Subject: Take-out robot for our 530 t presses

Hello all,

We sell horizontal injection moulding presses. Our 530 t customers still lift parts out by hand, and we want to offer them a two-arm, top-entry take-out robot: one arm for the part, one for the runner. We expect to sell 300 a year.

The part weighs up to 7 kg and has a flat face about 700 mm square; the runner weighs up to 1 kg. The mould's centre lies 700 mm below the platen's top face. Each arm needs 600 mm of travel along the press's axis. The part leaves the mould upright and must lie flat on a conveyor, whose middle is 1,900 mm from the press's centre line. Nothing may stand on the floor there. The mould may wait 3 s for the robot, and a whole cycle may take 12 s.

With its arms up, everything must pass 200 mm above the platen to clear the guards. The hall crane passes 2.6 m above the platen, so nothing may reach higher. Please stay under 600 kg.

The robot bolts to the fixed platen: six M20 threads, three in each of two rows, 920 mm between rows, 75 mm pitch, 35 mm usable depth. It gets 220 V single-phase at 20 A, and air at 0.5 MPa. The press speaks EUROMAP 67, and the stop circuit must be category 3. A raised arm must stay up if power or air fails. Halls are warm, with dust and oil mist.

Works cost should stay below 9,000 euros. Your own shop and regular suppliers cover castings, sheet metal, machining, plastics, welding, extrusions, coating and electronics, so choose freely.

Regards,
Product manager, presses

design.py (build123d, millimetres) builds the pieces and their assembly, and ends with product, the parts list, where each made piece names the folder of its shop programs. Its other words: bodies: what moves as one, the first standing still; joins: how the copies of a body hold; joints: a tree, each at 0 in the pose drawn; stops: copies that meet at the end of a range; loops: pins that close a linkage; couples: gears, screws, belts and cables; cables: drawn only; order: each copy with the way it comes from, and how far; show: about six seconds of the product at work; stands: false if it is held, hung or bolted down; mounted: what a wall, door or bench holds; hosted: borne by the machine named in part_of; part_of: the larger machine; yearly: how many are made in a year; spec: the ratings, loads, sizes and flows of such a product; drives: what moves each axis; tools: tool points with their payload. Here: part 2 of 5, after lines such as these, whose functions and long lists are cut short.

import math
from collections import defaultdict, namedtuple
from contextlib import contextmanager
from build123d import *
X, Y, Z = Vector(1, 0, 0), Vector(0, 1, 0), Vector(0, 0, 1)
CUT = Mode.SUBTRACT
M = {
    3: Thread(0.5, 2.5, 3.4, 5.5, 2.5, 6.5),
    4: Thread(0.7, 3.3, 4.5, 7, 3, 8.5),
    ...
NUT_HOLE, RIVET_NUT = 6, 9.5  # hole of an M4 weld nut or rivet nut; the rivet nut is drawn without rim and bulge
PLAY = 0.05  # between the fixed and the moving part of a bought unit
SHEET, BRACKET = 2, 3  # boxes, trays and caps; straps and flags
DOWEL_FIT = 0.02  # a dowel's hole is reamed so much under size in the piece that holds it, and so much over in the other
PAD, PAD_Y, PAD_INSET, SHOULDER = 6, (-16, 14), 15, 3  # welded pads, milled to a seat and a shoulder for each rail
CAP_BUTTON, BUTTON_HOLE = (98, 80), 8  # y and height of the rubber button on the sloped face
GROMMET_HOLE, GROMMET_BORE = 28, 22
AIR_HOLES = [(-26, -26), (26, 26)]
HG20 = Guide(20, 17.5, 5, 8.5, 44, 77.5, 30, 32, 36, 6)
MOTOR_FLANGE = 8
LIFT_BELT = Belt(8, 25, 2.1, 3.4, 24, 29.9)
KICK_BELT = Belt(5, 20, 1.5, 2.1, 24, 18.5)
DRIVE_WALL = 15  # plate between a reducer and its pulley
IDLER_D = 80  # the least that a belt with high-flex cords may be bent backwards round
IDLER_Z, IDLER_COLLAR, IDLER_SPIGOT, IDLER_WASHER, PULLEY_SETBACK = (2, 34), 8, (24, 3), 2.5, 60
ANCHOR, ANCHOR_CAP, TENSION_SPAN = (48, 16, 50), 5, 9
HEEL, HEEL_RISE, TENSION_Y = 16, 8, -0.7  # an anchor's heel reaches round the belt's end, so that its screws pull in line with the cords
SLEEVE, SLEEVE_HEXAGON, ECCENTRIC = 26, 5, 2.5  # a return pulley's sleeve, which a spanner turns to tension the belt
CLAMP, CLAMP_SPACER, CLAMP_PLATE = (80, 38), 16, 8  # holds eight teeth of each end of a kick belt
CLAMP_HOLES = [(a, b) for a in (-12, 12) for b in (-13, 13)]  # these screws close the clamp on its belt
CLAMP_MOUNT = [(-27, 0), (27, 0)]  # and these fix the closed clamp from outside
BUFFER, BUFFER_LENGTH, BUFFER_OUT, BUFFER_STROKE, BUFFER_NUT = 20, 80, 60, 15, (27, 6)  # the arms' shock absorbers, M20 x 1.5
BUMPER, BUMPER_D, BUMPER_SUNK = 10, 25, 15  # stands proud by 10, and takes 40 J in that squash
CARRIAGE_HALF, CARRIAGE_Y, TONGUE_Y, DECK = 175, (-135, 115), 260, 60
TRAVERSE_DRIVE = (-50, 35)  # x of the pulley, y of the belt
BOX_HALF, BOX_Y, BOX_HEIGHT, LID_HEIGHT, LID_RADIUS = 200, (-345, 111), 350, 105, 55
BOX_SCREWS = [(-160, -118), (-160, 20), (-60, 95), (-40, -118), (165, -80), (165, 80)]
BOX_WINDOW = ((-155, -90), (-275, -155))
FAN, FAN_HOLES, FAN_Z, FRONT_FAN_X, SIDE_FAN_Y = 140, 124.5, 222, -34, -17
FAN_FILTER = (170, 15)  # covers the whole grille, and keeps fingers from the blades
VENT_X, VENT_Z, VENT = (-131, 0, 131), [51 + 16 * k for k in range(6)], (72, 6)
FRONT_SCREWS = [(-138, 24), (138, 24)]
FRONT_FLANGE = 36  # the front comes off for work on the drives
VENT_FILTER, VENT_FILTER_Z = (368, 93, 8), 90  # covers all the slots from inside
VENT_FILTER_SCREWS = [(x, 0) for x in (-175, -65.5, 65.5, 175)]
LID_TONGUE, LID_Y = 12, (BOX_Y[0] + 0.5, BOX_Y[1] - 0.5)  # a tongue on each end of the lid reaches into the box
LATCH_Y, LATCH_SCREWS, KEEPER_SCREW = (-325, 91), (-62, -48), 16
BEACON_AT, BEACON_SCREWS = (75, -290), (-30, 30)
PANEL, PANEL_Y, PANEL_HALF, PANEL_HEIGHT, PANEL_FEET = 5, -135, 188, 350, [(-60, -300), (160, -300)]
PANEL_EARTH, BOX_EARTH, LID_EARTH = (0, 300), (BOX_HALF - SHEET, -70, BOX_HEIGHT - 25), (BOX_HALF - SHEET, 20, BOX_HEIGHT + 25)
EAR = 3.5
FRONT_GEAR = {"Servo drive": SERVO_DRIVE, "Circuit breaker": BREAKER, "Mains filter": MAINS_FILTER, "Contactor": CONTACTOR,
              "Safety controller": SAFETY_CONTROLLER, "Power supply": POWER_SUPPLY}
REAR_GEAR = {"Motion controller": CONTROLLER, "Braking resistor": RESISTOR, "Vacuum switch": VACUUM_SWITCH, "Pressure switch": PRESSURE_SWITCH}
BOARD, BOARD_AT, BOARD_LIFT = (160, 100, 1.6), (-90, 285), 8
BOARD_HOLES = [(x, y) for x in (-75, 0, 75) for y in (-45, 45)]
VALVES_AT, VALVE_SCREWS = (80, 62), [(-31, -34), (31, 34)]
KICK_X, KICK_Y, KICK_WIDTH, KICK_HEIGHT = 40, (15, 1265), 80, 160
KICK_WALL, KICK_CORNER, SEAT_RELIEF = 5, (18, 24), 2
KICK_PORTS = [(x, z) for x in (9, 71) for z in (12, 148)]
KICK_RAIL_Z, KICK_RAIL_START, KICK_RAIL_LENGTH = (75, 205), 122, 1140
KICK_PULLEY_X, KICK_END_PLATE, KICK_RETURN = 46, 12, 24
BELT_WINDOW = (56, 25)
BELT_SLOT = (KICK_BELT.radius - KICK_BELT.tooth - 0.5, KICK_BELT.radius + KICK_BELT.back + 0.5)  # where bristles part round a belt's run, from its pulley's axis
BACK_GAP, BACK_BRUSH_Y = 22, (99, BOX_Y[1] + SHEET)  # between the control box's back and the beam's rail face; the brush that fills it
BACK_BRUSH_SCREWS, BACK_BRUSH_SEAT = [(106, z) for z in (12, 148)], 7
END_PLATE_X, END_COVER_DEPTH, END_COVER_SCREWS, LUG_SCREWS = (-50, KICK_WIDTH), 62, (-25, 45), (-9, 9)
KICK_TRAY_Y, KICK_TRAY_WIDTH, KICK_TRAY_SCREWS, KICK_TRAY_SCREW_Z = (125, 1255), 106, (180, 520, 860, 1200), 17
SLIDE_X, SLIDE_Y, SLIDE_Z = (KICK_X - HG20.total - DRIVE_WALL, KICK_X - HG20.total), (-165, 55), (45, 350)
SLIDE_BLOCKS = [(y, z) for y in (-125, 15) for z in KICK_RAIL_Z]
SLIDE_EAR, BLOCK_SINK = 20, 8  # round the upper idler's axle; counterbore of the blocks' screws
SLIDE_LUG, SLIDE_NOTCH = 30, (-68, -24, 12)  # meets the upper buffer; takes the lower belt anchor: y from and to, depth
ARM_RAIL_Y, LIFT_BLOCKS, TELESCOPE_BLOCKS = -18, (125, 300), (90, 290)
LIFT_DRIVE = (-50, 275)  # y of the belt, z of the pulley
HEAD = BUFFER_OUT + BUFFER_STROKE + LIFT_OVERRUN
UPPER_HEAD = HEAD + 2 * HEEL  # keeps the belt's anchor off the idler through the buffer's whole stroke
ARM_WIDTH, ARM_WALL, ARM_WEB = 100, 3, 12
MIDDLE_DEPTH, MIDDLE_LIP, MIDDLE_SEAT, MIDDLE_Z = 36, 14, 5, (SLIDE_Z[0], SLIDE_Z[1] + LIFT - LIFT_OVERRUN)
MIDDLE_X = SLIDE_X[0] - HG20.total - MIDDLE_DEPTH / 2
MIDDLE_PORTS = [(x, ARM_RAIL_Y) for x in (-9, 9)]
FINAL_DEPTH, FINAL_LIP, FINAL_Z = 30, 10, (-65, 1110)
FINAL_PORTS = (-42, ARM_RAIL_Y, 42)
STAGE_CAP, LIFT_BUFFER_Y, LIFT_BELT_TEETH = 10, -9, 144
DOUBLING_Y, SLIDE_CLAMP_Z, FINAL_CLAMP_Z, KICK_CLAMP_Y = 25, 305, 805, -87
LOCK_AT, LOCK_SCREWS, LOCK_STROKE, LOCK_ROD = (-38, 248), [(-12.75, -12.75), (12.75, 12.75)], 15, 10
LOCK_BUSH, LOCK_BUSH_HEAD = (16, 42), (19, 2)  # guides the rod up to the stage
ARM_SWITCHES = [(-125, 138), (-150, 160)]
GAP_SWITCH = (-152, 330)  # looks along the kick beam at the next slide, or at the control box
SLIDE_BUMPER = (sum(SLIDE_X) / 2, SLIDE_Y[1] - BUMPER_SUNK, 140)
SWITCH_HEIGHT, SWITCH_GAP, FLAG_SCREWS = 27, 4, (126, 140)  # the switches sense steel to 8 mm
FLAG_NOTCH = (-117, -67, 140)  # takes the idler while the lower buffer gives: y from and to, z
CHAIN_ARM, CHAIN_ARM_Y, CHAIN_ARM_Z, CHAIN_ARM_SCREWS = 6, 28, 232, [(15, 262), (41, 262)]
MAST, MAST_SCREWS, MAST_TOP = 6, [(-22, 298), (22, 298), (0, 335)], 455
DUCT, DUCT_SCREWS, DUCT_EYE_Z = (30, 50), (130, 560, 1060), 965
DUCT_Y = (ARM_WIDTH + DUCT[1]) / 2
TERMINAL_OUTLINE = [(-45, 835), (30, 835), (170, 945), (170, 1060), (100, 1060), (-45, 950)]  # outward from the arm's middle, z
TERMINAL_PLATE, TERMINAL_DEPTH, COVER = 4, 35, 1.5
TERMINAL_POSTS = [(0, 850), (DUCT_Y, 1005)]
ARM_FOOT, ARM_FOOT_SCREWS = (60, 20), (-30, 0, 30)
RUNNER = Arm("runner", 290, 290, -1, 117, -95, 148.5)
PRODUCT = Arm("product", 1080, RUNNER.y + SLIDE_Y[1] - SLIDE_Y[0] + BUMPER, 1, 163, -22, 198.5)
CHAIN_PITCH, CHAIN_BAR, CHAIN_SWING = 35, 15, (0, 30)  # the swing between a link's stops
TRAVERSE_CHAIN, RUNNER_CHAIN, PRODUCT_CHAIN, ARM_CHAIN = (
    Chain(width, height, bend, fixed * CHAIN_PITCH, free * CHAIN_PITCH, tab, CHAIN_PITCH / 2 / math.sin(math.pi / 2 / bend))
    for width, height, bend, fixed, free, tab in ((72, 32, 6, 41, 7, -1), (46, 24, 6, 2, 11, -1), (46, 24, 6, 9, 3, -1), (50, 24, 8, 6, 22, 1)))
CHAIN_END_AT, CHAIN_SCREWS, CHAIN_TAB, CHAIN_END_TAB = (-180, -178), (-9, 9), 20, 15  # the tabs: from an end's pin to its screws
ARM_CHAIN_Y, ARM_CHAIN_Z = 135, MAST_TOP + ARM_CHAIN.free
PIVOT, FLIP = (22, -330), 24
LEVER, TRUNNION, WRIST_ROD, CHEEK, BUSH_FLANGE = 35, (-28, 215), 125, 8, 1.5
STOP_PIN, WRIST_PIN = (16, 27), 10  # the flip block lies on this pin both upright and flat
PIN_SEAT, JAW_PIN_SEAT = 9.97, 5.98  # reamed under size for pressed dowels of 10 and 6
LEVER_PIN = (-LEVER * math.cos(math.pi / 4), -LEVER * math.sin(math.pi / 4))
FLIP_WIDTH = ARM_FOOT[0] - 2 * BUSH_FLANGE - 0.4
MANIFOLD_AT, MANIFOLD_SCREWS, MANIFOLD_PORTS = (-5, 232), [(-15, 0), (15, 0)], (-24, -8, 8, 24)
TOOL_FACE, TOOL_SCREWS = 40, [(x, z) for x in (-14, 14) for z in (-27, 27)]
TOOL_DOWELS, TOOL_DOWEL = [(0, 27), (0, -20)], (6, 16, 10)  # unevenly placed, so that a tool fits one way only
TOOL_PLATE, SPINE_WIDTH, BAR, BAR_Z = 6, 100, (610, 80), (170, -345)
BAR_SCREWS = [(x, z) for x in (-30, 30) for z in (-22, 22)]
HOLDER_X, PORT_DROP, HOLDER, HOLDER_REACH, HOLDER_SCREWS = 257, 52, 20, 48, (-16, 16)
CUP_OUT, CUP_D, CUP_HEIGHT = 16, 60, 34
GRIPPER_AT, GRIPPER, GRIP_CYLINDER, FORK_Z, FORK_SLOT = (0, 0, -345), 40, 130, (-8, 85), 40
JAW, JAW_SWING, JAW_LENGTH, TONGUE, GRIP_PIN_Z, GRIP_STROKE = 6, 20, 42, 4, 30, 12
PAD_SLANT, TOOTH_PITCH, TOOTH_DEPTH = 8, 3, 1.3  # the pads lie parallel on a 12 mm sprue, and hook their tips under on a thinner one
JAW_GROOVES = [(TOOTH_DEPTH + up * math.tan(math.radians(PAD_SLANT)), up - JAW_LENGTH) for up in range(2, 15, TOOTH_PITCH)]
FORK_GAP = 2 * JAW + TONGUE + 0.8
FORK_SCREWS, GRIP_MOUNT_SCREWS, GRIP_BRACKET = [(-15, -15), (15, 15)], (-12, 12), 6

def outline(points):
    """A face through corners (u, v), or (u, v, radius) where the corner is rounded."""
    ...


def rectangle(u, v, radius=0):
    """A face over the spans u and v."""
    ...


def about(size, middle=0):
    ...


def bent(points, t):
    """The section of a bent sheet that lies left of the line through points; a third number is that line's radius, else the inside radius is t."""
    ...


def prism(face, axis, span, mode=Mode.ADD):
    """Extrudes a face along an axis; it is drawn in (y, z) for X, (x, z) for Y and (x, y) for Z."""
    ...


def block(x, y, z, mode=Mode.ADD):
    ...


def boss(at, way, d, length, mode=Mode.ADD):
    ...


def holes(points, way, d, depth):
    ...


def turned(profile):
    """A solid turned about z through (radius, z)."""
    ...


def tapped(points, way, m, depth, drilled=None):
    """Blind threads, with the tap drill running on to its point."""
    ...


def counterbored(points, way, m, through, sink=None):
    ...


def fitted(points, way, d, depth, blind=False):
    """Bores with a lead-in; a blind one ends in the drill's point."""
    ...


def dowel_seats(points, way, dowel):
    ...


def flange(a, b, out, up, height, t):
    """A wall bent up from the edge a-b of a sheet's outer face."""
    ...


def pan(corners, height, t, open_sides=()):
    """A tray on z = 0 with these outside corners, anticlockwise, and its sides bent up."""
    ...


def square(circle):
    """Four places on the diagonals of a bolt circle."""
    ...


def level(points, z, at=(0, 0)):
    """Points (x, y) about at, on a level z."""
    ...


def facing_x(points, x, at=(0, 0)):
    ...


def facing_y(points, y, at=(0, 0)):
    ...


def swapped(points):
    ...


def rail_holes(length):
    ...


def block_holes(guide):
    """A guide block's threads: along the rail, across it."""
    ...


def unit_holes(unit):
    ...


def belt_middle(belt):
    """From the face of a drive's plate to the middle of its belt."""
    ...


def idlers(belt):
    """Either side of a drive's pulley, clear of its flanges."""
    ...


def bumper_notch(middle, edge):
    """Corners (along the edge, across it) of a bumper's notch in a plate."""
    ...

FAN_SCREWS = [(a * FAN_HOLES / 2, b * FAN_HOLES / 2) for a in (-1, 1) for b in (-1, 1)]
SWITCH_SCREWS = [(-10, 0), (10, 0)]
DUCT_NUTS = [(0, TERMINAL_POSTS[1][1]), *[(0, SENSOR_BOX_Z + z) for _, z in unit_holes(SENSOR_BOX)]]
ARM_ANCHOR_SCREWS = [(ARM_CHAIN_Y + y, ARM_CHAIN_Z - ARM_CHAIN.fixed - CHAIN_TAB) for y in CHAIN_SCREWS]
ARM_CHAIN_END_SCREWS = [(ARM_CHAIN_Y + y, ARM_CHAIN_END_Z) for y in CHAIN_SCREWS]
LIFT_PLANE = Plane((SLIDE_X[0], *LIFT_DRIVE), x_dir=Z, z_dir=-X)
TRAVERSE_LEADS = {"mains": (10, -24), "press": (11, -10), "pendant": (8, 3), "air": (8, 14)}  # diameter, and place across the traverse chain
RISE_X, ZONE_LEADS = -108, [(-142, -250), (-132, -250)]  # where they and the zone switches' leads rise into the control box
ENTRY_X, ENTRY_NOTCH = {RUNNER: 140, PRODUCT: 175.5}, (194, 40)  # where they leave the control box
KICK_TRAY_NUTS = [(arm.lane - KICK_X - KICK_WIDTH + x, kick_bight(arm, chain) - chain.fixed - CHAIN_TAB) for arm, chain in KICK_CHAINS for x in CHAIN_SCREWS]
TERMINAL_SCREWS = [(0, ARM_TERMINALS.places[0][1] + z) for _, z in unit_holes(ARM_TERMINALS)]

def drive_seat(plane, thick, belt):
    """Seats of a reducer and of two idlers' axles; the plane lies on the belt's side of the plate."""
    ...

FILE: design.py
def make_kick_end_plate():
    middle = KICK_PULLEY_X - KICK_X
    with BuildPart() as part:
        prism(rectangle(END_PLATE_X, (0, KICK_HEIGHT), 3), Y, (0, KICK_END_PLATE))
        for arm in (RUNNER, PRODUCT):
            prism(rectangle(about(BELT_WINDOW[0], middle), about(BELT_WINDOW[1], arm.belt_z - DECK), 6), Y, (0, KICK_END_PLATE), CUT)
        holes(facing_y(KICK_PORTS, 0), Y, M[6].clear, KICK_END_PLATE)
        counterbored([(middle + x, 0, KICK_HEIGHT / 2) for x in LUG_SCREWS], Y, 6, KICK_END_PLATE)
        for z, way in ((0, Z), (KICK_HEIGHT, -Z)):
            tapped([(x, KICK_END_PLATE / 2, z) for x in END_COVER_SCREWS], way, 4, 8)
    return part.part


def make_return_lug():
    """Carries one kick belt's return pulley on each face"""
    thick = PRODUCT.belt_z - RUNNER.belt_z - SLEEVE
    with BuildPart() as part:
        block(about(35), (0, KICK_RETURN + 14), about(thick))
        holes([(ECCENTRIC, KICK_RETURN, -thick / 2)], Z, 8, thick)
        tapped([(x, 0, 0) for x in LUG_SCREWS], Y, 6, 12)
    return part.part


def make_kick_end_cover():
    """Drawn lying on its face."""
    x, y = (END_PLATE_X[0] - COVER - 0.5, END_PLATE_X[1] + COVER + 0.5), (-COVER, KICK_HEIGHT + COVER)
    with BuildPart() as part:
        pan([(x[0], y[0]), (x[1], y[0]), (x[1], y[1]), (x[0], y[1])], END_COVER_DEPTH, COVER)
        holes([(at, y[0], END_COVER_DEPTH - KICK_END_PLATE / 2) for at in END_COVER_SCREWS], Y, M[4].clear, y[1] - y[0])
    return part.part


def make_kick_tray():
    with BuildPart() as part:
        prism(bent([(0, 28), (0, 0), (KICK_TRAY_WIDTH, 0), (KICK_TRAY_WIDTH, 12)], SHEET), Y, KICK_TRAY_Y)
        holes([(0, y, KICK_TRAY_SCREW_Z) for y in KICK_TRAY_SCREWS], X, M[5].clear, SHEET)
        holes(level(KICK_TRAY_NUTS, 0), Z, NUT_HOLE, SHEET)
    return part.part


# ---------------------------------------------------------------- control box


def grille(plane):
    """Five rings of slots with a cross of spokes, and the fan's screw holes."""
    with BuildSketch(mode=Mode.PRIVATE) as slots:
        for radius in range(80, 20, -13):
            Circle(radius)
            Circle(radius - 7, mode=CUT)
        Rectangle(6, 170, mode=CUT)
        Rectangle(170, 6, mode=CUT)
        with Locations(FAN_SCREWS):
            Circle(M[4].clear / 2)
    extrude(plane * slots.sketch, SHEET, both=True, mode=CUT)


def make_box_body():
    """Floor and both sides. The origin of the box's pieces lies on the carriage's deck."""
    drive = (TRAVERSE_DRIVE[0], TRAVERSE_DRIVE[1] - PULLEY_SETBACK)
    with BuildPart() as part:
        prism(bent([(-BOX_HALF, BOX_HEIGHT), (-BOX_HALF, 0), (BOX_HALF, 0), (BOX_HALF, BOX_HEIGHT)], SHEET), Y, BOX_Y)
        prism(rectangle((drive[0] - 50, KICK_X), (drive[1] - 50, drive[1] + 62), 5), Z, (0, SHEET), CUT)
        prism(rectangle((-3, 125), (-131, 60), 2), Z, (0, SHEET), CUT)
        prism(rectangle((KICK_X - BACK_GAP, 125), (50, BOX_Y[1] + 5), 2), Z, (0, SHEET), CUT)  # the floor covers the bumper's notch
        prism(rectangle(*BOX_WINDOW, 8), Z, (0, SHEET), CUT)
        grille(Plane((-BOX_HALF, SIDE_FAN_Y, FAN_Z), x_dir=Y, z_dir=X))
        holes(level(BOX_SCREWS, 0), Z, M[6].clear, SHEET)
        holes(level(PANEL_FEET, 0), Z, M[5].clear, SHEET)
        holes(level([(0, y) for y in CHAIN_SCREWS], 0, CHAIN_END_AT), Z, M[4].clear, SHEET)
        for y, d in zip(LATCH_Y, (M[5].clear, NUT_HOLE)):
            holes([(-BOX_HALF, y, BOX_HEIGHT + z) for z in LATCH_SCREWS], X, d, 2 * BOX_HALF)
    return part.part


def make_box_front():
    """Two screws hold its foot, and the screws of the front latches its flanges."""
    half = BOX_HALF - SHEET
    with BuildPart() as part:
        block(about(2 * (half - 2 * SHEET)), (-SHEET, 0), (0, BOX_HEIGHT))
        for s in (-1, 1):
            flange(*[(s * (half - 2 * SHEET), -SHEET, z) for z in (3 * SHEET, BOX_HEIGHT)], X * s, Y, FRONT_FLANGE, SHEET)
        holes([(-half, LATCH_Y[0] - BOX_Y[0], BOX_HEIGHT + z) for z in LATCH_SCREWS], X, NUT_HOLE, 2 * half)
        grille(Plane((FRONT_FAN_X, 0, FAN_Z), x_dir=X, z_dir=-Y))
        with BuildSketch(Plane.XZ):
            with Locations([(x, z) for x in VENT_X for z in VENT_Z]):
                SlotOverall(*VENT)
        extrude(amount=SHEET, mode=CUT)
        holes(facing_y(FRONT_SCREWS, 0), -Y, M[6].clear, SHEET)
        holes(facing_y(VENT_FILTER_SCREWS, 0, (0, VENT_FILTER_Z)), -Y, M[4].clear, SHEET)
    return part.part


def make_box_back():
    """Notched round the kick beam, its belts and its cables. The foam tape in the 1 mm joint round the beam is left off"""
    beam = (KICK_X - BACK_GAP, KICK_X + KICK_WIDTH + 1)
    with BuildPart() as part:
        prism(outline([(-BOX_HALF, 0, 2 * SHEET), (beam[0], 0), (beam[0], KICK_HEIGHT + 1, 3), (beam[1], KICK_HEIGHT + 1, 3),
                       (beam[1], ENTRY_NOTCH[1], 3), (*ENTRY_NOTCH, 3), (ENTRY_NOTCH[0], 0),
                       (BOX_HALF, 0, 2 * SHEET), (BOX_HALF, BOX_HEIGHT), (-BOX_HALF, BOX_HEIGHT)]), Y, (0, SHEET))
    return part.part


LID_LINE = [(BOX_HALF, 0), (BOX_HALF, LID_HEIGHT, LID_RADIUS), (-BOX_HALF, LID_HEIGHT, LID_RADIUS), (-BOX_HALF, 0)]


def make_lid():
    with BuildPart() as part:
        prism(bent(LID_LINE, SHEET), Y, LID_Y)
        holes(level([BEACON_AT], LID_HEIGHT), -Z, 18, SHEET)
        holes(level([(x, 0) for x in BEACON_SCREWS], LID_HEIGHT, BEACON_AT), -Z, M[4].clear, SHEET)
        holes([(-BOX_HALF, y, KEEPER_SCREW) for y in LATCH_Y], X, NUT_HOLE, 2 * BOX_HALF)
    return part.part


def make_lid_end():
    with BuildPart() as part:
        prism(outline(LID_LINE), Y, about(SHEET))
    return part.part


def make_lid_tongue():
    """Keeps the unlatched lid in place"""
    with BuildPart() as part:
        prism(rectangle(about(2 * (BOX_HALF - 2 * SHEET - 1)), about(2 * LID_TONGUE), 5), Y, about(SHEET))
    return part.part


def make_gear_panel():
    """Carries the electrical gear"""
    units = (FRONT_GEAR | REAR_GEAR).values()
    with BuildPart() as part:
        prism(bent([(BOX_Y[0], 38), (BOX_Y[0], SHEET, PANEL + 8), (PANEL_Y, SHEET, PANEL + 8), (PANEL_Y, PANEL_HEIGHT)], PANEL), X, about(2 * PANEL_HALF))
        prism(rectangle(*BOX_WINDOW, 8), Z, (SHEET, SHEET + PANEL), CUT)
        prism(rectangle((-PANEL_HALF - 5, CHAIN_END_AT[0] + 8), about(36, CHAIN_END_AT[1]), 4), Z, (SHEET, SHEET + PANEL), CUT)
        holes(level(PANEL_FEET, SHEET), Z, 4, PANEL)
        holes(facing_y([PANEL_EARTH], PANEL_Y), -Y, 4, PANEL)
        holes(facing_y(FRONT_SCREWS, BOX_Y[0]), Y, 5, PANEL)
        holes([p for unit in units for at in unit.places for p in facing_y(unit_holes(unit), PANEL_Y, at)], -Y, 4, PANEL)
        holes(facing_y(BOARD_HOLES, PANEL_Y, BOARD_AT), -Y, 3, PANEL)
    return part.part


def make_interlock_board():
    """The relays that release the press, and the drivers of brakes, valves and beacon"""
    with BuildPart() as part:
        block(about(BOARD[0]), about(BOARD[1]), (0, BOARD[2]))
        holes(level(BOARD_HOLES, 0), Z, 3.2, BOARD[2])
    return part.part


# ---------------------------------------------------------------- slides and arms


def make_slide_plate():
    (front, back), (near, far), (low, high) = SLIDE_X, SLIDE_Y, SLIDE_Z
    kick_clamps = [p for arm in (RUNNER, PRODUCT) for p in facing_x(CLAMP_MOUNT, front, (KICK_CLAMP_Y, arm.belt_z))]
    switches = [p for at in (*ARM_SWITCHES, GAP_SWITCH) for p in facing_x(swapped(SWITCH_SCREWS), front, at)]
    axle = LIFT_PLANE.from_local_coords(idlers(LIFT_BELT)[1])
    ear, crown = about(2 * SLIDE_EAR, axle.Y), axle.Z + SLIDE_EAR
    lug, struck, (start, end, depth) = about(SLIDE_LUG, LIFT_BUFFER_Y), high + UPPER_HEAD - HEAD, SLIDE_NOTCH
    with BuildPart() as part:
        prism(outline([(near, low, 2), (start, low, 2), (start, low + depth, 9), (end, low + depth, 9), (end, low, 2), (far, low, 5),
                       *[(y, z, r) for z, y, r in bumper_notch(SLIDE_BUMPER[2], far)], (far, high, 5),
                       (lug[1], high, 9), (lug[1], struck, 3), (lug[0], struck, 3), (lug[0], high, 9),
                       (ear[1], high, 9), (ear[1], crown, 8), (ear[0], crown, 8), (ear[0], high, 9), (near, high, 5)]), X, SLIDE_X)
        drive_seat(LIFT_PLANE, DRIVE_WALL, LIFT_BELT)
        counterbored([p for at in SLIDE_BLOCKS for p in facing_x(block_holes(HG20), front, at)], X, HG20.screw, DRIVE_WALL, BLOCK_SINK)
        counterbored([p for z in LIFT_BLOCKS for p in facing_x(swapped(block_holes(HG20)), back, (ARM_RAIL_Y, z))], -X, HG20.screw, DRIVE_WALL, BLOCK_SINK)
        counterbored(kick_clamps, X, 5, DRIVE_WALL)
        counterbored(facing_x(swapped(CLAMP_MOUNT), back, (DOUBLING_Y, SLIDE_CLAMP_Z)), -X, 5, DRIVE_WALL)
        holes(facing_x([LOCK_AT], back), -X, LOCK_BUSH_HEAD[0] + 1, LOCK_BUSH_HEAD[1])
        holes(facing_x([LOCK_AT], back), -X, LOCK_BUSH[0], DRIVE_WALL)
        holes(facing_x(LOCK_SCREWS, front, LOCK_AT) + switches, X, 4, DRIVE_WALL)
        holes(facing_x(CHAIN_ARM_SCREWS + MAST_SCREWS, front), X, 5, DRIVE_WALL)
        tapped([SLIDE_BUMPER], -Y, 6, 12)
    return part.part


def make_lock_bush():
    """Pressed into the slide plate up to its head. It takes the arm's weight off the cylinder's rod."""
    (d, length), (head, thick), bore = LOCK_BUSH, LOCK_BUSH_HEAD, (LOCK_ROD + 0.2) / 2
    seat, nose = (d + 0.04) / 2, (d - 0.4) / 2
    with BuildPart() as part:
        add(turned([(bore, 0.1), (head / 2, 0.1), (head / 2, thick), (seat, thick), (seat, DRIVE_WALL), (nose, DRIVE_WALL + 1), (nose, length - 0.5),
                    (nose - 0.5, length), (bore, length)]))
    return part.part


def arm_outside(depth, lip):
    """A stage's outline; its lips, toward +x if positive, hide the guide between the stages."""
    s, half = math.copysign(1, lip), ARM_WIDTH / 2
    back, face, tip = -s * depth / 2, s * depth / 2, s * depth / 2 + lip
    side = [(back, half, 3), (tip, half, 1), (tip, half - ARM_WALL, 1), (face, half - ARM_WALL, 1)]
    return outline(side + [(x, -y, r) for x, y, r in side[::-1]])


def middle_section():
    inside, edge, web = (MIDDLE_SEAT - MIDDLE_DEPTH / 2, MIDDLE_DEPTH / 2 - ARM_WALL), ARM_WIDTH / 2 - ARM_WALL, about(ARM_WEB, ARM_RAIL_Y)
    return arm_outside(MIDDLE_DEPTH, -MIDDLE_LIP) - [rectangle(inside, (-edge, web[0]), 3), rectangle(inside, (web[1], edge), 3)]


def final_section():
    inside, edge, rooms = FINAL_DEPTH / 2 - ARM_WALL, ARM_WIDTH / 2 - ARM_WALL, []
    for s, web in zip((-1, 1), about(ARM_WEB, ARM_RAIL_Y)):
        half = [(inside, web, 3), (inside, s * edge, 2), (5, s * edge, 2), (5, s * (edge - 11), 3)]
        rooms.append(outline(half + [(-x, y, r) for x, y, r in half[::-1]]))
    return arm_outside(FINAL_DEPTH, FINAL_LIP) - rooms


ARM_RAIL_SCREWS = [(ARM_RAIL_Y, MIDDLE_Z[0] + z) for z in rail_holes(MIDDLE_Z[1] - MIDDLE_Z[0])]
TELESCOPE_SCREWS = [(ARM_RAIL_Y + y, at + z) for at in TELESCOPE_BLOCKS for z, y in block_holes(HG20)]


def make_middle_stage():
    face = MIDDLE_DEPTH / 2
    with BuildPart() as part:
        prism(middle_section(), Z, MIDDLE_Z)
        tapped(facing_x(ARM_RAIL_SCREWS, face), -X, HG20.screw, 12.5)
        holes(facing_x(TELESCOPE_SCREWS, face), -X, M[5].counterbore, ARM_WALL)
        holes(facing_x(TELESCOPE_SCREWS, -face), X, M[5].clear, MIDDLE_SEAT)
        holes(facing_x([LOCK_AT], face), -X, LOCK_ROD + 1.5, ARM_WALL)
        holes([(0, -ARM_WIDTH / 2, z) for z in FLAG_SCREWS], Y, NUT_HOLE, ARM_WALL)
        for z, way in zip(MIDDLE_Z, (Z, -Z)):
            tapped(level(MIDDLE_PORTS, z), way, 6, 22)
    return part.part


def make_final_stage():
    face = FINAL_DEPTH / 2
    with BuildPart() as part:
        prism(final_section(), Z, FINAL_Z)
        tapped(facing_x(ARM_RAIL_SCREWS, face), -X, HG20.screw, 12.5)
        counterbored(facing_x(swapped(CLAMP_MOUNT), -face, (DOUBLING_Y, FINAL_CLAMP_Z)), X, 5, FINAL_DEPTH, FINAL_DEPTH - ARM_WALL)
        holes(facing_x(TERMINAL_SCREWS + TERMINAL_POSTS[:1], -face), X, NUT_HOLE, ARM_WALL)
        for s in (-1, 1):
            holes([(0, s * ARM_WIDTH / 2, z) for z in DUCT_SCREWS], Y * -s, 5, 15)
        tapped([(0, y, FINAL_Z[0]) for y in FINAL_PORTS], Z, 6, 18)
    return part.part


def make_arm_flag():
    """Stands before both switches of the slide when the arm is up"""
    face, side, top = SLIDE_X[0] - SWITCH_HEIGHT - SWITCH_GAP - MIDDLE_X, -ARM_WIDTH / 2, ARM_SWITCHES[1][1] + 8
    with BuildPart() as part:
        prism(bent([(face, ARM_SWITCHES[1][0] - 8), (face, side), (-8, side)], BRACKET), Z, (FLAG_SCREWS[0] - 8, top))
        block((-8, face), (ARM_SWITCHES[1][0] + 12, side), (FLAG_SCREWS[1] + 8, top), CUT)  # clears the idler
        block((-8, face), FLAG_NOTCH[:2], (FLAG_NOTCH[2], top), CUT)
        holes([(0, side, z) for z in FLAG_SCREWS], -Y, M[4].clear, BRACKET)
    return part.part


def pulley_block(length):
    """Stands on an end of the middle stage and carries a return pulley."""
    face = DOUBLING_Y - SLEEVE / 2
    with BuildPart() as part:
        block(about(35), (face - 40, face), (-HEAD / 2, length - HEAD / 2))
        holes(level(MIDDLE_PORTS, -HEAD / 2), Z, M[6].clear, length)
        tapped([(ECCENTRIC, face, 0)], -Y, 8, 16)
    return part.part


def make_pulley_block():
    return pulley_block(HEAD)


def make_upper_pulley_block():
    return pulley_block(UPPER_HEAD)


LIFT_TENSION = [(SLIDE_X[0] - belt_middle(LIFT_BELT) - MIDDLE_X + s * TENSION_SPAN, LIFT_DRIVE[0] + TENSION_Y) for s in (-1, 1)]
LIFT_BUFFER = (sum(SLIDE_X) / 2 - MIDDLE_X, LIFT_BUFFER_Y)


def make_stage_cap():
    with BuildPart() as part:
        prism(outline([(-18, -61, 3), (50, -61, 3), (76, -24, 6), (76, 6, 6), (18, 40, 6), (-18, 40, 3)]), Z, about(STAGE_CAP))
        holes(level(MIDDLE_PORTS + LIFT_TENSION, -STAGE_CAP / 2), Z, M[6].clear, STAGE_CAP)
        holes(level([LIFT_BUFFER], -STAGE_CAP / 2), Z, BUFFER + 0.5, STAGE_CAP)
    return part.part


def make_clamp_spacer():
    with BuildPart() as part:
        block(about(CLAMP[0]), about(CLAMP[1]), (0, CLAMP_SPACER))
        counterbored(level(CLAMP_HOLES, 0), Z, 4, CLAMP_SPACER)
        holes(level(CLAMP_MOUNT, 0), Z, 5, CLAMP_SPACER)
    return part.part


def make_chain_arm():
    """Reaches over the kick beam to the slide's chain"""
    with BuildPart() as part:
        prism(bent([(SLIDE_X[1], CHAIN_ARM_Z + 40), (SLIDE_X[1], CHAIN_ARM_Z, CHAIN_ARM + 10), (PRODUCT.lane + 20, CHAIN_ARM_Z)], CHAIN_ARM), Y, about(44, CHAIN_ARM_Y))
        holes(facing_x(CHAIN_ARM_SCREWS, SLIDE_X[1]), X, 6, CHAIN_ARM)
        holes([(arm.lane + x, CHAIN_ARM_Y, CHAIN_ARM_Z) for arm in (RUNNER, PRODUCT) for x in CHAIN_SCREWS], Z, M[4].clear, CHAIN_ARM)
    return part.part


def make_chain_mast():
    near, far = about(ARM_CHAIN.width, ARM_CHAIN_Y)
    with BuildPart() as part:
        prism(outline([(-32, 284, 3), (50, 284, 15), (80, 324, 15), (far, 324, 3), (far, MAST_TOP, 3), (near, MAST_TOP, 3), (near, 405, 15), (35, 344, 15), (-32, 344, 3)]), X, about(MAST))
        holes(facing_x(MAST_SCREWS + ARM_CHAIN_END_SCREWS, -MAST / 2), X, M[5].clear, MAST)
    return part.part


def make_cable_duct():
    """Leads tubes and wires down the final stage. It is drilled alike on both faces, to suit either arm."""
    depth, width = DUCT
    with BuildPart() as part:
        prism(rectangle(about(depth), about(width), SHEET), Z, FINAL_Z)
        block(about(depth - 2 * SHEET), about(width - 2 * SHEET), FINAL_Z, CUT)
        holes([(0, -width / 2, z) for z in DUCT_SCREWS], Y, M[5].clear, SHEET)
        holes([(0, width / 2, z) for z in DUCT_SCREWS], -Y, M[5].counterbore, SHEET)
        holes([(-depth / 2, 0, DUCT_EYE_Z)], X, 24, depth)
        holes(facing_x(DUCT_NUTS, -depth / 2), X, NUT_HOLE, depth)
    return part.part


def make_terminal_plate():
    face = -TERMINAL_PLATE / 2
    with BuildPart() as part:
        prism(outline([(*p, 3) for p in TERMINAL_OUTLINE]), X, about(TERMINAL_PLATE))
        holes(facing_x(TERMINAL_SCREWS + TERMINAL_POSTS, face), X, M[4].clear, TERMINAL_PLATE)
        holes([(face, DUCT_Y, DUCT_EYE_Z)], X, 26, TERMINAL_PLATE)
        holes(facing_x(ARM_ANCHOR_SCREWS, face), X, 4, TERMINAL_PLATE)
    return part.part


def terminal_cover(side):
    """Drawn lying on its face, with x outward from the arm."""
    with BuildPart() as part:
        pan(TERMINAL_OUTLINE, TERMINAL_DEPTH + COVER - 0.5, COVER, open_sides=[3])
        with BuildSketch():
            with Locations([(62, 948 + 30 * k) for k in (-1, 0, 1)]):
                SlotOverall(130, 4, rotation=38)
        extrude(amount=COVER, mode=CUT)
        holes(level(TERMINAL_POSTS, 0), Z, M[4].clear, COVER)
        if side < 0:
            mirror(about=Plane.YZ, mode=Mode.REPLACE)
    return part.part


def make_product_terminal_cover():
    return terminal_cover(PRODUCT.side)


def make_runner_terminal_cover():
    return terminal_cover(RUNNER.side)


def make_arm_foot():
    width, thick = ARM_FOOT
    with BuildPart() as part:
        prism(rectangle(about(width), about(ARM_WIDTH + 2), 3), Z, (-thick, 0))
        counterbored([(0, y, -thick) for y in FINAL_PORTS], Z, 6, thick)
        for s in (-1, 1):
            tapped([(s * width / 2, y, -thick / 2) for y in ARM_FOOT_SCREWS], X * -s, 6, 14)
    return part.part


# ---------------------------------------------------------------- wrist, tool and gripper


def make_wrist_cheek():
    """The origin lies on the flip pin."""
    top, face = FINAL_Z[0] - PIVOT[1], -CHEEK / 2
    with BuildPart() as part:
        prism(outline([(-66, top, 3), (-66, 150, 60), (-48, 40, 40), (-18, -22, 20), (28, -22, 20), (28, top, 3)]), X, about(CHEEK))
        for s in (-1, 1):
            fitted([(s * face, 0, 0)], X * s, 16, CHEEK)
            fitted(facing_x([TRUNNION, STOP_PIN], s * face), X * s, PIN_SEAT, CHEEK)
        holes(facing_x(MANIFOLD_SCREWS, face, MANIFOLD_AT), X, 4, CHEEK)
        holes([(face, y - PIVOT[0], top - ARM_FOOT[1] / 2) for y in ARM_FOOT_SCREWS], X, M[6].clear, CHEEK)
    return part.part


def make_flip_block():
    """Tool face, hub and forked lever. The two faces of its inner corner meet the stop pin, one upright and one flat."""
    face, (y, z), upright, flat = -FLIP_WIDTH / 2, LEVER_PIN, STOP_PIN[0] + WRIST_PIN / 2, STOP_PIN[0] - WRIST_PIN / 2
    with BuildPart() as part:
        prism(outline([(TOOL_FACE, z - 12), (TOOL_FACE, 12 - z), (upright, 12 - z, 3), (upright, flat, 9), (y - 12, flat, 3), (y - 12, z - 12, 11)]), X, about(FLIP_WIDTH))
        block(about(18), (-40, -11), (-40, 40), CUT)
        fitted([(-face, 0, 0)], -X, 12, FLIP_WIDTH)
        fitted([(-face, y, z)], -X, PIN_SEAT, FLIP_WIDTH)
        tapped(facing_y(TOOL_SCREWS, TOOL_FACE), -Y, 6, 12)
        dowel_seats(facing_y(TOOL_DOWELS, TOOL_FACE), -Y, TOOL_DOWEL)
        holes([(0, -11, 0)], Y, 6, 11)
    return part.part


def make_flip_pin():
    radius, half = 11.98 / 2, ARM_FOOT[0] / 2 + CHEEK + 2
    with BuildPart() as part:
        add(turned([(0, -half), (radius - 1, -half), (radius, 1 - half), (radius, half - 1), (radius - 1, half), (0, half)]))
    return part.part


def make_tool_spine():
    with BuildPart() as part:
        prism(rectangle(about(SPINE_WIDTH), (BAR_Z[1] - BAR[1] / 2, BAR_Z[0] + BAR[1] / 2), 3), Y, (0, TOOL_PLATE))
        holes(facing_y(TOOL_SCREWS, 0), Y, M[6].clear, TOOL_PLATE)
        fitted(facing_y(TOOL_DOWELS, 0), Y, TOOL_DOWEL[0] + DOWEL_FIT, TOOL_PLATE)
        holes([p for z in BAR_Z for p in facing_y(BAR_SCREWS, 0, (0, z))], Y, 5, TOOL_PLATE)
    return part.part


def make_tool_bar():
    with BuildPart() as part:
        prism(rectangle(about(BAR[0]), about(BAR[1]), 3), Y, (0, TOOL_PLATE))
        holes(facing_y(BAR_SCREWS + [(x, z) for x in (-HOLDER_X, HOLDER_X) for z in HOLDER_SCREWS], 0), Y, M[6].clear, TOOL_PLATE)
    return part.part


def cup_holder(hand):
    """The vacuum passes from the fitting in its end up a plugged drilling to the cup's thread. The port in its back is a spare."""
    (low, high), side = about(24, -PORT_DROP), CUP_OUT + 11
    with BuildPart() as part:
        prism(outline([(-11, 26, 3), (-11, low, 3), (HOLDER_REACH, low), (HOLDER_REACH, high), (side, high, 7), (side, 26, 3)]), Y, about(HOLDER))
        holes([(0, -HOLDER / 2, z) for z in HOLDER_SCREWS], Y, 6, HOLDER)
        tapped([(CUP_OUT, HOLDER / 2, 0)], -Y, 10, 9)
        tapped([(0, -HOLDER / 2, -PORT_DROP)], Y, 10, 9)
        tapped([(HOLDER_REACH, 0, -PORT_DROP)], -X, 8, 10, drilled=HOLDER_REACH)
        tapped([(CUP_OUT, 0, low)], Z, 8, 7, drilled=-low - 2)
        if hand < 0:
            mirror(about=Plane.YZ, mode=Mode.REPLACE)
    return part.part


def make_cup_holder():
    return cup_holder(1)


def make_left_cup_holder():
    return cup_holder(-1)


def make_gripper_bracket():
    """Its slots set the gripper over the sprue. The origin lies under the final stage."""
    side, low = ARM_FOOT[0] / 2 + GRIP_BRACKET, GRIPPER_AT[2] + FORK_Z[1] + GRIP_CYLINDER - FINAL_Z[0]
    with BuildPart() as part:
        prism(bent([(-78, low), (side, low, GRIP_BRACKET + 10), (side, -1)], GRIP_BRACKET), Y, about(80))
        holes([(side, y, -ARM_FOOT[1] / 2) for y in ARM_FOOT_SCREWS], -X, M[6].clear, GRIP_BRACKET)
        with BuildSketch(Plane.XY.offset(low)):
            with Locations([(-27, y) for y in GRIP_MOUNT_SCREWS]):
                SlotCenterToCenter(76, 6)
        extrude(amount=GRIP_BRACKET, mode=CUT)
    return part.part


def make_gripper_fork():
    low, top = FORK_Z
    with BuildPart() as part:
        block(about(GRIPPER), about(GRIPPER), FORK_Z)
        block(about(GRIPPER), about(FORK_GAP), (low, FORK_SLOT), CUT)
        holes([(0, 0, top)], -Z, 11, top - FORK_SLOT)
        fitted([(0, GRIPPER / 2, 0)], -Y, JAW_PIN_SEAT, GRIPPER)
        holes([(0, -GRIPPER / 2, GRIP_PIN_Z)], Y, 8, GRIPPER)
        tapped(level(FORK_SCREWS, top), -Z, 4, 12)
    return part.part

def make_gripper_jaw():
    """Drawn closed. The piston's pin runs down the slanted slot; the toothed pad reaches across to meet the other jaw."""
    inner, swing = TONGUE / 2 + 0.2, math.radians(JAW_SWING)
    outer, ends = inner + JAW, [(0, GRIP_PIN_Z - GRIP_STROKE), (GRIP_PIN_Z * math.sin(swing), GRIP_PIN_Z * math.cos(swing))]
    slot = Vector(ends[1]) - Vector(ends[0])
    slant, tip = math.tan(math.radians(PAD_SLANT)), [(0, -JAW_LENGTH), (9, -JAW_LENGTH)]
    with BuildPart() as part:
        prism(outline([*tip, (9, 13, 8), (21, 31, 5), (9, 39, 5), (-8, 19, 6), (-8, -5, 6), (26 * slant, 26 - JAW_LENGTH, 5)]), Y, (inner, outer))
        prism(outline([*tip, (9, 16 - JAW_LENGTH), (16 * slant, 16 - JAW_LENGTH)]), Y, (-outer, inner))
        for x, z in JAW_GROOVES:
            prism(outline([(x, z), (x - 2, z + 2), (x - 2, z - 2)]), Y, (-outer, outer), CUT)
        boss((0, 0.1, 0), Y, 12, inner)
        holes([(0, 0, 0)], Y, 6.1, outer)
        with BuildSketch(Plane.XZ):
            with Locations(Vector(ends[0]) + slot / 2):
                SlotCenterToCenter(slot.length + 1, 5.1, rotation=math.degrees(math.atan2(slot.Y, slot.X)))
        extrude(amount=-outer, mode=CUT)
    return part.part


# ---------------------------------------------------------------- bought parts


def hexagon(across):
    return RegularPolygon(across / 2, 6, major_radius=False, mode=Mode.PRIVATE).face()


def make_cap_screw(m, length):
    head, socket = M[m].head / 2, hexagon(M[m].key)
    with BuildPart() as part:
        add(turned([(0, -length), (m / 2 - 0.4, -length), (m / 2, 0.4 - length), (m / 2, 0), (head, 0), (head, 0.9 * m), (0.9 * head, m), (0, m)]))
        prism(socket, Z, (0.45 * m, m), CUT)
    return part.part


def make_button_screw(m, length):
    head, high, socket = {3: 5.7, 4: 7.6, 5: 9.5, 6: 10.5}[m] / 2, 0.55 * m, hexagon(0.6 * m)
    with BuildPart() as part:
        add(turned([(0, -length), (m / 2, -length), (m / 2, 0), (head, 0), (head, 0.15 * high), (0.8 * head, 0.6 * high), (0.45 * head, high), (0, high)]))
        prism(socket, Z, (0.3 * high, high), CUT)
    return part.part


def ring(bore, outside, length):
    with BuildPart() as part:
        boss((0, 0, 0), Z, outside, length)
        holes([(0, 0, 0)], Z, bore, length)
    return part.part


def make_dowel(d, length):
    with BuildPart() as part:
        boss((0, 0, 0), Z, d, length)
        chamfer(part.edges().filter_by(GeomType.CIRCLE), d / 10)
    return part.part


def make_diamond_pin():
    """Its head is relieved toward the round dowel, so that every tool goes on."""
    d, length, depth = TOOL_DOWEL
    with BuildPart() as part:
        boss((0, 0, 0), Z, d, length)
        chamfer(part.edges().filter_by(GeomType.CIRCLE), d / 10)
        prism(rectangle(about(2 * d), about(d)) - outline([(0.75 * d, 0), (0, 0.4 * d), (-0.75 * d, 0), (0, -0.4 * d)]), Z, (depth, length), CUT)
    return part.part


def make_set_screw(m, length):
    socket = hexagon(m / 2)
    with BuildPart() as part:
        boss((0, 0, 0), -Z, m, length)
        prism(socket, Z, (-m / 3, 0), CUT)
    return part.part


def make_nut(m, across, height):
    body = hexagon(across)
    with BuildPart() as part:
        prism(body, Z, (0, height))
        holes([(0, 0, 0)], Z, m, height)
    return part.part


def make_weld_nut():
    """DIN 929: its pilot centres it in the sheet's hole."""
    body = hexagon(9)
    with BuildPart() as part:
        prism(body, Z, (0, 3.5))
        boss((0, 0, 0), -Z, NUT_HOLE - 0.1, 0.6)
        holes([(0, 0, 3.5)], -Z, 4, 5)
    return part.part


def make_post(m, length, stud):
    """A hexagon spacer with a stud at one end."""
    body = hexagon(M[m].head)
    with BuildPart() as part:
        prism(body, Z, (0, length))
        boss((0, 0, 0), -Z, m, stud)
        holes([(0, 0, length)], -Z, m, 2 * m)
    return part.part


def rail_section(guide, more=0):
    half, top = guide.width / 2 + more, guide.height + more
    side = [(half, 0), (half, 0.3 * guide.height), (half - 3, 0.42 * guide.height), (half - 3, 0.58 * guide.height), (half, 0.72 * guide.height), (half, top - 1.5), (half - 1.5, top)]
    return outline(side + [(-y, z) for y, z in side[::-1]])


def make_rail(guide, length):
    with BuildPart() as part:
        prism(rail_section(guide), X, (0, length))
        for d, depth in ((guide.screw + 1, guide.height), (M[guide.screw].counterbore, guide.sink)):
            holes([(x, 0, guide.height) for x in rail_holes(length)], -Z, d, depth)
    return part.part


def make_guide_block(guide):
    """Steel body between two end caps with wipers."""
    with BuildPart() as part:
        block(about(guide.block_length), about(guide.block_width - 2), (5.5, guide.total - 1))
        block(about(guide.block_length - 26), about(guide.block_width), (5.5, guide.total))
        prism(rail_section(guide, PLAY), X, about(guide.block_length), CUT)
        holes(level(block_holes(guide), guide.total), -Z, guide.screw, guide.thread)
    return part.part


def key(gear, shaft, span, mode=Mode.ADD):
    """A parallel key on a shaft along z, or its keyway."""
    more = PLAY if mode == CUT else 0
    block((0, shaft / 2 + 2.3 + more), about(gear.key + more), span, mode)


def make_reducer(gear):
    """The output face lies on z = 0 and the motor goes on below."""
    with BuildPart() as part:
        boss((0, 0, 0), Z, gear.pilot - 0.04, 3)
        boss((0, 0, 0), -Z, gear.size, gear.barrel)
        prism(rectangle(about(gear.adapter), about(gear.adapter), 5), Z, (-gear.length, -gear.barrel))
        holes([(0, 0, 3)], -Z, gear.shaft + 5 + PLAY, gear.length + 3)
        holes([(0, 0, PLAY - 10)], -Z, 0.7 * gear.size + PLAY, 25 + 2 * PLAY)
        holes([(0, 0, PLAY - 40)], -Z, 0.5 * gear.size + PLAY, gear.length - 50 + 2 * PLAY)
        holes([(0, 0, -gear.length)], Z, gear.motor_pilot + PLAY, 3.5)
        holes(level(square(gear.circle), 0), -Z, gear.screw, 10)
        holes(level(square(gear.motor_circle), -gear.length), Z, gear.screw, 14)
    return part.part


def make_reducer_output(gear):
    """Planet carrier and keyed shaft."""
    with BuildPart() as part:
        boss((0, 0, -10), -Z, 0.7 * gear.size, 25)
        boss((0, 0, -10), Z, gear.shaft + 5, 10 + gear.collar)
        boss((0, 0, 0), Z, gear.shaft, gear.reach)
        key(gear, gear.shaft, (gear.collar + 2, gear.reach - 2))
        holes([(0, 0, gear.reach)], -Z, gear.screw, 16)
    return part.part


def make_reducer_input(gear):
    """Sun shaft and the hub for the motor."""
    with BuildPart() as part:
        boss((0, 0, -35.5), -Z, 12, 5)
        boss((0, 0, -40), -Z, 0.5 * gear.size, gear.length - 50)
        holes([(0, 0, -gear.length)], Z, gear.motor_shaft + 0.02, 31)
        key(gear, gear.motor_shaft, (-gear.length, 31 - gear.length), CUT)
    return part.part


def make_servo(gear, length):
    """Flange on z = 0, then stator, brake if any, and encoder; the plugs stand on its +y side."""
    half, cut = gear.motor / 2, 0.33 * gear.motor
    body = [(half, cut - half), (half, half - cut), (half - cut, half), (cut - half, half), (-half, half - cut), (-half, cut - half), (cut - half, -half), (half - cut, -half)]
    with BuildPart() as part:
        boss((0, 0, 0), Z, gear.motor_pilot, 3)
        prism(rectangle(about(gear.motor), about(gear.motor), 5), Z, (-MOTOR_FLANGE, 0))
        prism(outline(body), Z, (-length, -MOTOR_FLANGE))
        boss((0, 0, -length), -Z, gear.motor - 6, 20)
        for z in (25 - length, -10 - length):
            block(about(20), (half - 8, half + 12), about(16, z))
        holes([(0, 0, 3)], -Z, gear.motor_shaft + PLAY, length)
        holes([(0, 0, PLAY - 18)], -Z, 0.55 * gear.motor + 1, 55 + 2 * PLAY)
        holes(level(square(gear.motor_circle), 0), -Z, M[gear.screw].clear, MOTOR_FLANGE)
    return part.part


def make_servo_rotor(gear, length):
    with BuildPart() as part:
        boss((0, 0, 30), -Z, gear.motor_shaft, length + 26)
        boss((0, 0, -18), -Z, 0.55 * gear.motor, 55)
        key(gear, gear.motor_shaft, (11, 29))
    return part.part


def toothed_wheel(belt):
    """An HTD wheel between two flanges, from z = 0."""
    width, groove = belt.width + 4, 0.33 * belt.pitch
    boss((0, 0, 0), Z, 2 * belt.radius, width)
    holes([Vector(belt.radius + groove - belt.tooth, 0, 0).rotate(Axis.Z, 360 * k / belt.teeth) for k in range(belt.teeth)], Z, 2 * groove, width)
    for z in (0, width - 1.5):
        boss((0, 0, z), Z, 2 * belt.radius + belt.pitch - 1, 1.5)


def make_drive_pulley(belt, gear):
    with BuildPart() as part:
        toothed_wheel(belt)
        holes([(0, 0, 0)], Z, gear.shaft + 0.02, 40)
        key(gear, gear.shaft, (0, 40), CUT)
        holes([(0, 0, gear.reach - gear.collar + 1)], Z, gear.shaft + 10, 20)
    return part.part


def make_return_pulley(belt):
    with BuildPart() as part:
        toothed_wheel(belt)
        holes([(0, 0, 0)], Z, 17 + PLAY, SLEEVE)
        holes([(0, 0, 3 - PLAY)], Z, 22 + PLAY, SLEEVE - 8 + 2 * PLAY)
    return part.part


def make_return_sleeve():
    """An eccentric sleeve, with the inner rings of a return pulley's two ball bearings."""
    flats = hexagon(19)
    with BuildPart() as part:
        boss((0, 0, 0), Z, 17, SLEEVE)
        boss((0, 0, 4), Z, 22, SLEEVE - 8)
        prism(flats, Z, (SLEEVE, SLEEVE + SLEEVE_HEXAGON))
        holes([(ECCENTRIC, 0, 0)], Z, 8.1, SLEEVE + SLEEVE_HEXAGON)
    return part.part


def make_open_belt(belt, teeth):
    """The length that lies along the axis, from x = 0."""
    length = teeth * belt.pitch
    flanks = [((k + 0.5) * belt.pitch + x, y) for k in range(teeth) for x, y in ((-2.65, 0), (-1.5, belt.tooth), (1.5, belt.tooth), (2.65, 0))]
    with BuildPart() as part:
        prism(Face(Wire.make_polygon([(0, 0), (0, -belt.back), (length, -belt.back), (length, 0), *flanks[::-1]])), Z, about(belt.width))
    return part.part


def make_belt_wrap(belt):
    """The bight of an open belt round its pulley, which travels with the drive; drawn apart from the straight length and without teeth"""
    idler, pulley, reach = Vector(idlers(belt)[1]), Vector(0, -PULLEY_SETBACK), IDLER_D / 2 + belt.back + belt.radius
    apart = idler - pulley
    toward = apart.normalized().rotate(Axis.Z, -math.degrees(math.acos(reach / apart.length)))
    lands = math.sqrt((IDLER_D / 2 + belt.back) ** 2 - (IDLER_D / 2 - 0.1) ** 2), math.sqrt((IDLER_D / 2) ** 2 - (IDLER_D / 2 - 0.1) ** 2)
    with BuildPart() as part:
        with BuildSketch(Plane.XY.offset(-belt.width / 2)):
            with BuildLine():
                for inner, land in zip((belt.radius, belt.radius + belt.back), lands):
                    outer = reach - inner
                    ThreePointArc(pulley - Y * inner, pulley + (X - Y).normalized() * inner, pulley + toward * inner)
                    Line(pulley + toward * inner, idler - toward * outer)
                    ThreePointArc(idler - toward * outer, idler + (Y - X).normalized() * outer, (idler.X - land, -belt.back - 0.1))
                Line(*[(idler.X - land, -belt.back - 0.1) for land in lands])
                mirror(about=Plane.YZ)
            make_face()
        extrude(amount=belt.width)
    return part.part


def make_loop_belt(belt, centres):
    """A loop round two like pulleys. A kick belt returns inside its beam, so it is a cut length whose ends meet under the clamp.

    The teeth and that joint are left off
    """
    with BuildPart() as part:
        with BuildSketch(Plane.XY.offset(-belt.width / 2)):
            with Locations((centres / 2, 0)):
                SlotCenterToCenter(centres, 2 * (belt.radius + belt.back))
                SlotCenterToCenter(centres, 2 * belt.radius, mode=CUT)
        extrude(amount=belt.width)
    return part.part


def make_clamp_plate(belt):
    count = CLAMP[0] // belt.pitch
    with BuildPart() as part:
        block(about(CLAMP[0]), about(CLAMP[1]), (0, CLAMP_PLATE))
        for k in range(count):
            block(about(0.65 * belt.pitch, (k - (count - 1) / 2) * belt.pitch), about(belt.width + 1), (0, belt.tooth), CUT)
        holes(level(CLAMP_HOLES, 0), Z, 4, CLAMP_PLATE)
    return part.part


def make_shock_absorber(d, length, stroke):
    """The threaded body ends at z = 0; the rod is drawn out and as one with it"""
    with BuildPart() as part:
        boss((0, 0, 0), -Z, d, length)
        boss((0, 0, 0), Z, 10, stroke)
    return part.part


def make_bumper():
    with BuildPart() as part:
        boss((0, 0, 0), Z, BUMPER_D, BUMPER + BUMPER_SUNK)
        boss((0, 0, 0), -Z, 6, 10)
    return part.part


def make_chain_link(chain, proud=None):
    """Its studs lie on the y axis, and its eyes one pitch toward -x. The stops in its plates are left off, simplified

    An end bracket has a fixing plate, so much proud of the links, in place of the cross bars: the anchor takes the first link's studs, the moving end the last link's eyes.
    """
    half, side, middle = chain.height / 2, chain.width / 2, -CHAIN_PITCH / 2
    waist, tall = about(CHAIN_PITCH - chain.height - 0.6, middle), about(chain.height)
    with BuildPart() as part:
        for s in (-1, 1):
            for x, far, depth in ((0, waist[0], 4), (-CHAIN_PITCH, waist[1], 1.9)):
                block(sorted((x, far)), about(1.9, s * (side - depth + 0.95)), tall)
                boss((x, s * (side - depth), 0), Y * s, chain.height, 1.9)
            block(waist, about(4, s * (side - 2)), tall)
            boss((0, s * (side - 4), 0), Y * s, 9, 4)
        holes([(-CHAIN_PITCH, -side, 0)], Y, 9.1, chain.width)
        if proud is not None:
            block(about(18, -CHAIN_END_TAB), about(chain.width - 5), (chain.tab * (half - 2), chain.tab * (half + proud)))
            holes([(-CHAIN_END_TAB, y, 0) for y in CHAIN_SCREWS], Z * chain.tab, 4 if proud else M[4].clear, half + proud)
        else:
            for s in (-1, 1):
                block(about(CHAIN_BAR, middle), about(chain.width - 5), about(2, s * (half - 1)))
    return part.part


def make_proximity_switch():
    with BuildPart() as part:
        prism(rectangle(about(30), about(22), 3), Z, (0, SWITCH_HEIGHT))
        counterbored(level(SWITCH_SCREWS, SWITCH_HEIGHT), -Z, 4, SWITCH_HEIGHT, 4)
    return part.part


def make_unit(unit, ways=3, fins=0):
    """Electrical gear on a back plate with two ears, with a row of terminals along each end of its face."""
    with BuildPart() as part:
        block(about(unit.width), about(unit.height + 24), (0, EAR))
        block(about(unit.width), about(unit.height), (0, unit.depth - 8))
        prism(rectangle(about(unit.width), about(unit.height - 30), 2), Z, (0, unit.depth))
        for k in range(fins):
            block(about(3, unit.width * ((k + 0.5) / fins - 0.5)), about(unit.height), (4, 0.25 * unit.depth), CUT)
        holes([(unit.width * ((k + 0.5) / ways - 0.5), s * (unit.height / 2 - 7), unit.depth - 8) for k in range(ways) for s in (-1, 1)], -Z, 5.5, 3)
        holes(level(unit_holes(unit), 0), Z, M[4].clear, EAR)
    return part.part


def make_fan():
    with BuildPart() as part:
        prism(rectangle(about(FAN), about(FAN), 7), Z, (0, 25))
        holes([(0, 0, 0)], Z, FAN - 5, 25)
        block(about(FAN - 2), about(6), (22, 25))
        block(about(6), about(FAN - 2), (22, 25))
        boss((0, 0, 3), Z, 48, 22)
        add([Rot(0, 0, 360 * k / 7) * Pos(43, 0, 12) * Rot(28, 0, 0) * Solid.make_box(44, 28, 1.5, Plane((-24, -14, -0.75))) for k in range(7)])
        holes(level(FAN_SCREWS, 0), Z, 4, 25)
    return part.part


def make_fan_filter():
    """A frame with a finger guard on the fan's side. Its mat is left off"""
    size, depth = FAN_FILTER
    with BuildPart() as part:
        prism(rectangle(about(size), about(size), 7), Z, (0, depth))
        add(turned([(0, 0), (81, 0), (FAN / 2 - 2, depth - 2), (FAN / 2 - 2, depth), (0, depth)]), mode=CUT)
        add([Solid.make_box(2, FAN, 2, Plane((x - 1, -FAN / 2, depth - 2))) for x in range(-63, 64, 6)])
        holes(level(FAN_SCREWS, 0), Z, M[4].clear, depth)
    return part.part


def make_vent_filter():
    """A mat in its frame, with a boss for each screw."""
    length, width, depth = VENT_FILTER
    with BuildPart() as part:
        block(about(length), about(width), (0, depth))
        block(about(length - 4), about(width - 4), (depth - 2, depth), CUT)
        for x, y in VENT_FILTER_SCREWS:
            boss((x, y, 0), Z, 9, depth)
        holes(level(VENT_FILTER_SCREWS, 0), Z, 4, depth - 1)
    return part.part


def make_back_brush():
    """Fills the gap between the kick beam's rail face and the control box's back. Bristles from above and below meet round each belt"""
    left, middle = 0.2 - BACK_GAP, KICK_PULLEY_X - KICK_X
    with BuildPart() as part:
        prism(outline([(left, 0.2), (0, 0.2), (0, KICK_HEIGHT), (left, KICK_HEIGHT, 4)]), Y, BACK_BRUSH_Y)
        for arm in (RUNNER, PRODUCT):
            block([middle - r for r in BELT_SLOT[::-1]], BACK_BRUSH_Y, about(KICK_BELT.width + 1, arm.belt_z - DECK), CUT)
        for z, s in zip(KICK_RAIL_Z, (1, -1)):  # clears the beam's ribs
            block((-SHOULDER - PLAY, 0), BACK_BRUSH_Y, about(KICK_WALL + 2 * PLAY, z - DECK + s * (HG20.width + KICK_WALL) / 2), CUT)
        counterbored(facing_x(BACK_BRUSH_SCREWS, left), X, 4, -left, -left - BACK_BRUSH_SEAT)
    return part.part


def make_end_brush():
    """Pressed into a belt window of the kick end plate; the belt's bight is pushed through its bristles."""
    width, height = BELT_WINDOW
    with BuildPart() as part:
        prism(rectangle(about(width + 0.06), about(height + 0.06), 6), Y, (0, KICK_END_PLATE))
        for s in (-1, 1):
            block([s * r for r in BELT_SLOT][::s], (0, KICK_END_PLATE), about(KICK_BELT.width + 1), CUT)
    return part.part


def make_latch():
    """A toggle latch: base and lever on the box, bail over the keeper. x points out of the wall, and the seam lies at z = 0."""
    with BuildPart() as part:
        block((0, 2), about(16), (-70, -8))
        prism(outline([(0, -40), (8, -42, 2), (12, -14, 3), (0, -8)]), Y, about(16))
        block((4, 7), about(22), (-24, 10))
        block((4, 7), about(16), (-8, 7), CUT)
        holes([(0, 0, z) for z in LATCH_SCREWS], X, M[4].clear, 2)
    return part.part


def make_keeper():
    with BuildPart() as part:
        prism(outline([(0, 2), (10, 2), (10, 10), (7.2, 10), (7.2, 7), (2, 7), (2, 22), (0, 22)]), Y, about(15.6))
        holes([(0, 0, KEEPER_SCREW)], X, M[4].clear, 2)
    return part.part


def make_beacon_base():
    with BuildPart() as part:
        add(turned([(0, 0), (46, 0), (46, 48, 2), (0, 48)]))
        holes([(x, 0, 0) for x in BEACON_SCREWS], Z, 4, 10)
    return part.part


def make_beacon_lens():
    with BuildPart() as part:
        add(turned([(43, 48), (47, 48), (47, 58), (45.5, 59), (44, 150, 10), (0, 150), (0, 147), (41, 147, 8)]))
    return part.part


def make_valve_terminal():
    """Five valves and a vacuum ejector on one base."""
    with BuildPart() as part:
        block(about(76), about(80), (0, 12))
        for k in range(5):
            block((-36, 20), about(10, 11 * (k - 2)), (12, 50))
            boss((-8, 11 * (k - 2), 50), Z, 9, 8)
        block((22, 36), about(54), (12, 44))
        holes(level(VALVE_SCREWS, 0), Z, M[4].clear, 12)
    return part.part


def make_air_unit():
    """Body, bowl, drain, gauge, outlet and inlet elbow; the top of the body lies at z = 0."""
    with BuildPart() as part:
        prism(rectangle(about(66), about(66), 6), Z, (-58, 0))
        add(turned([(0, -58), (29, -58), (29, -72), (26, -72), (25, -160, 16), (7, -162), (5, -188), (0, -188)]))
        boss((0, -33, -30), -Y, 14, 14)
        boss((0, -45, -30), -Y, 48, 20)
        boss((-50, 0, -30), X, 18, 118)
        boss((59, 0, -30), -Z, 16, 34)
        holes(level(AIR_HOLES, 0), -Z, 5, 12)
    return part.part


def make_air_knob():
    with BuildPart() as part:
        add(turned([(0, 0), (28, 0), (28, 32), (25, 36), (24, 92, 5), (0, 92)]))
        holes([Vector(26, 0, 42).rotate(Axis.Z, 30 * k) for k in range(12)], Z, 6, 50)
    return part.part


def make_grommet():
    """Sits in sheet from z = 0 down."""
    bore, seat = GROMMET_BORE / 2, GROMMET_HOLE / 2
    with BuildPart() as part:
        add(turned([(bore, 3), (seat + 2.5, 3, 2), (seat + 2.5, 0), (seat, 0), (seat, -SHEET), (seat + 0.7, -SHEET), (seat - 0.5, -SHEET - 3), (bore, -SHEET - 3)]))
    return part.part


def make_cap_button():
    seat = BUTTON_HOLE / 2
    with BuildPart() as part:
        add(turned([(0, 12), (7, 12, 3), (8, 0), (seat, 0), (seat, -SHEET), (seat + 0.7, -SHEET), (seat - 1, -SHEET - 4), (0, -SHEET - 4)]))
    return part.part


def make_edge_grommet():
    """Closes the cable window through the box's floor and the gear panel's foot, and grips each lead."""
    def window(more):
        return rectangle(*[(low - more, high + more) for low, high in BOX_WINDOW], 8 + more)

    with BuildPart() as part:
        for more, span in ((0.7, (-1.5, 0)), (0, (0, SHEET + PANEL)), (4, (SHEET + PANEL, SHEET + PANEL + 2))):
            prism(window(more), Z, span)
        for d, offset in TRAVERSE_LEADS.values():
            holes([(RISE_X, CHAIN_END_AT[1] + offset, -2)], Z, d, SHEET + PANEL + 4)
        holes(level(ZONE_LEADS, -2), Z, 4, SHEET + PANEL + 4)
    return part.part
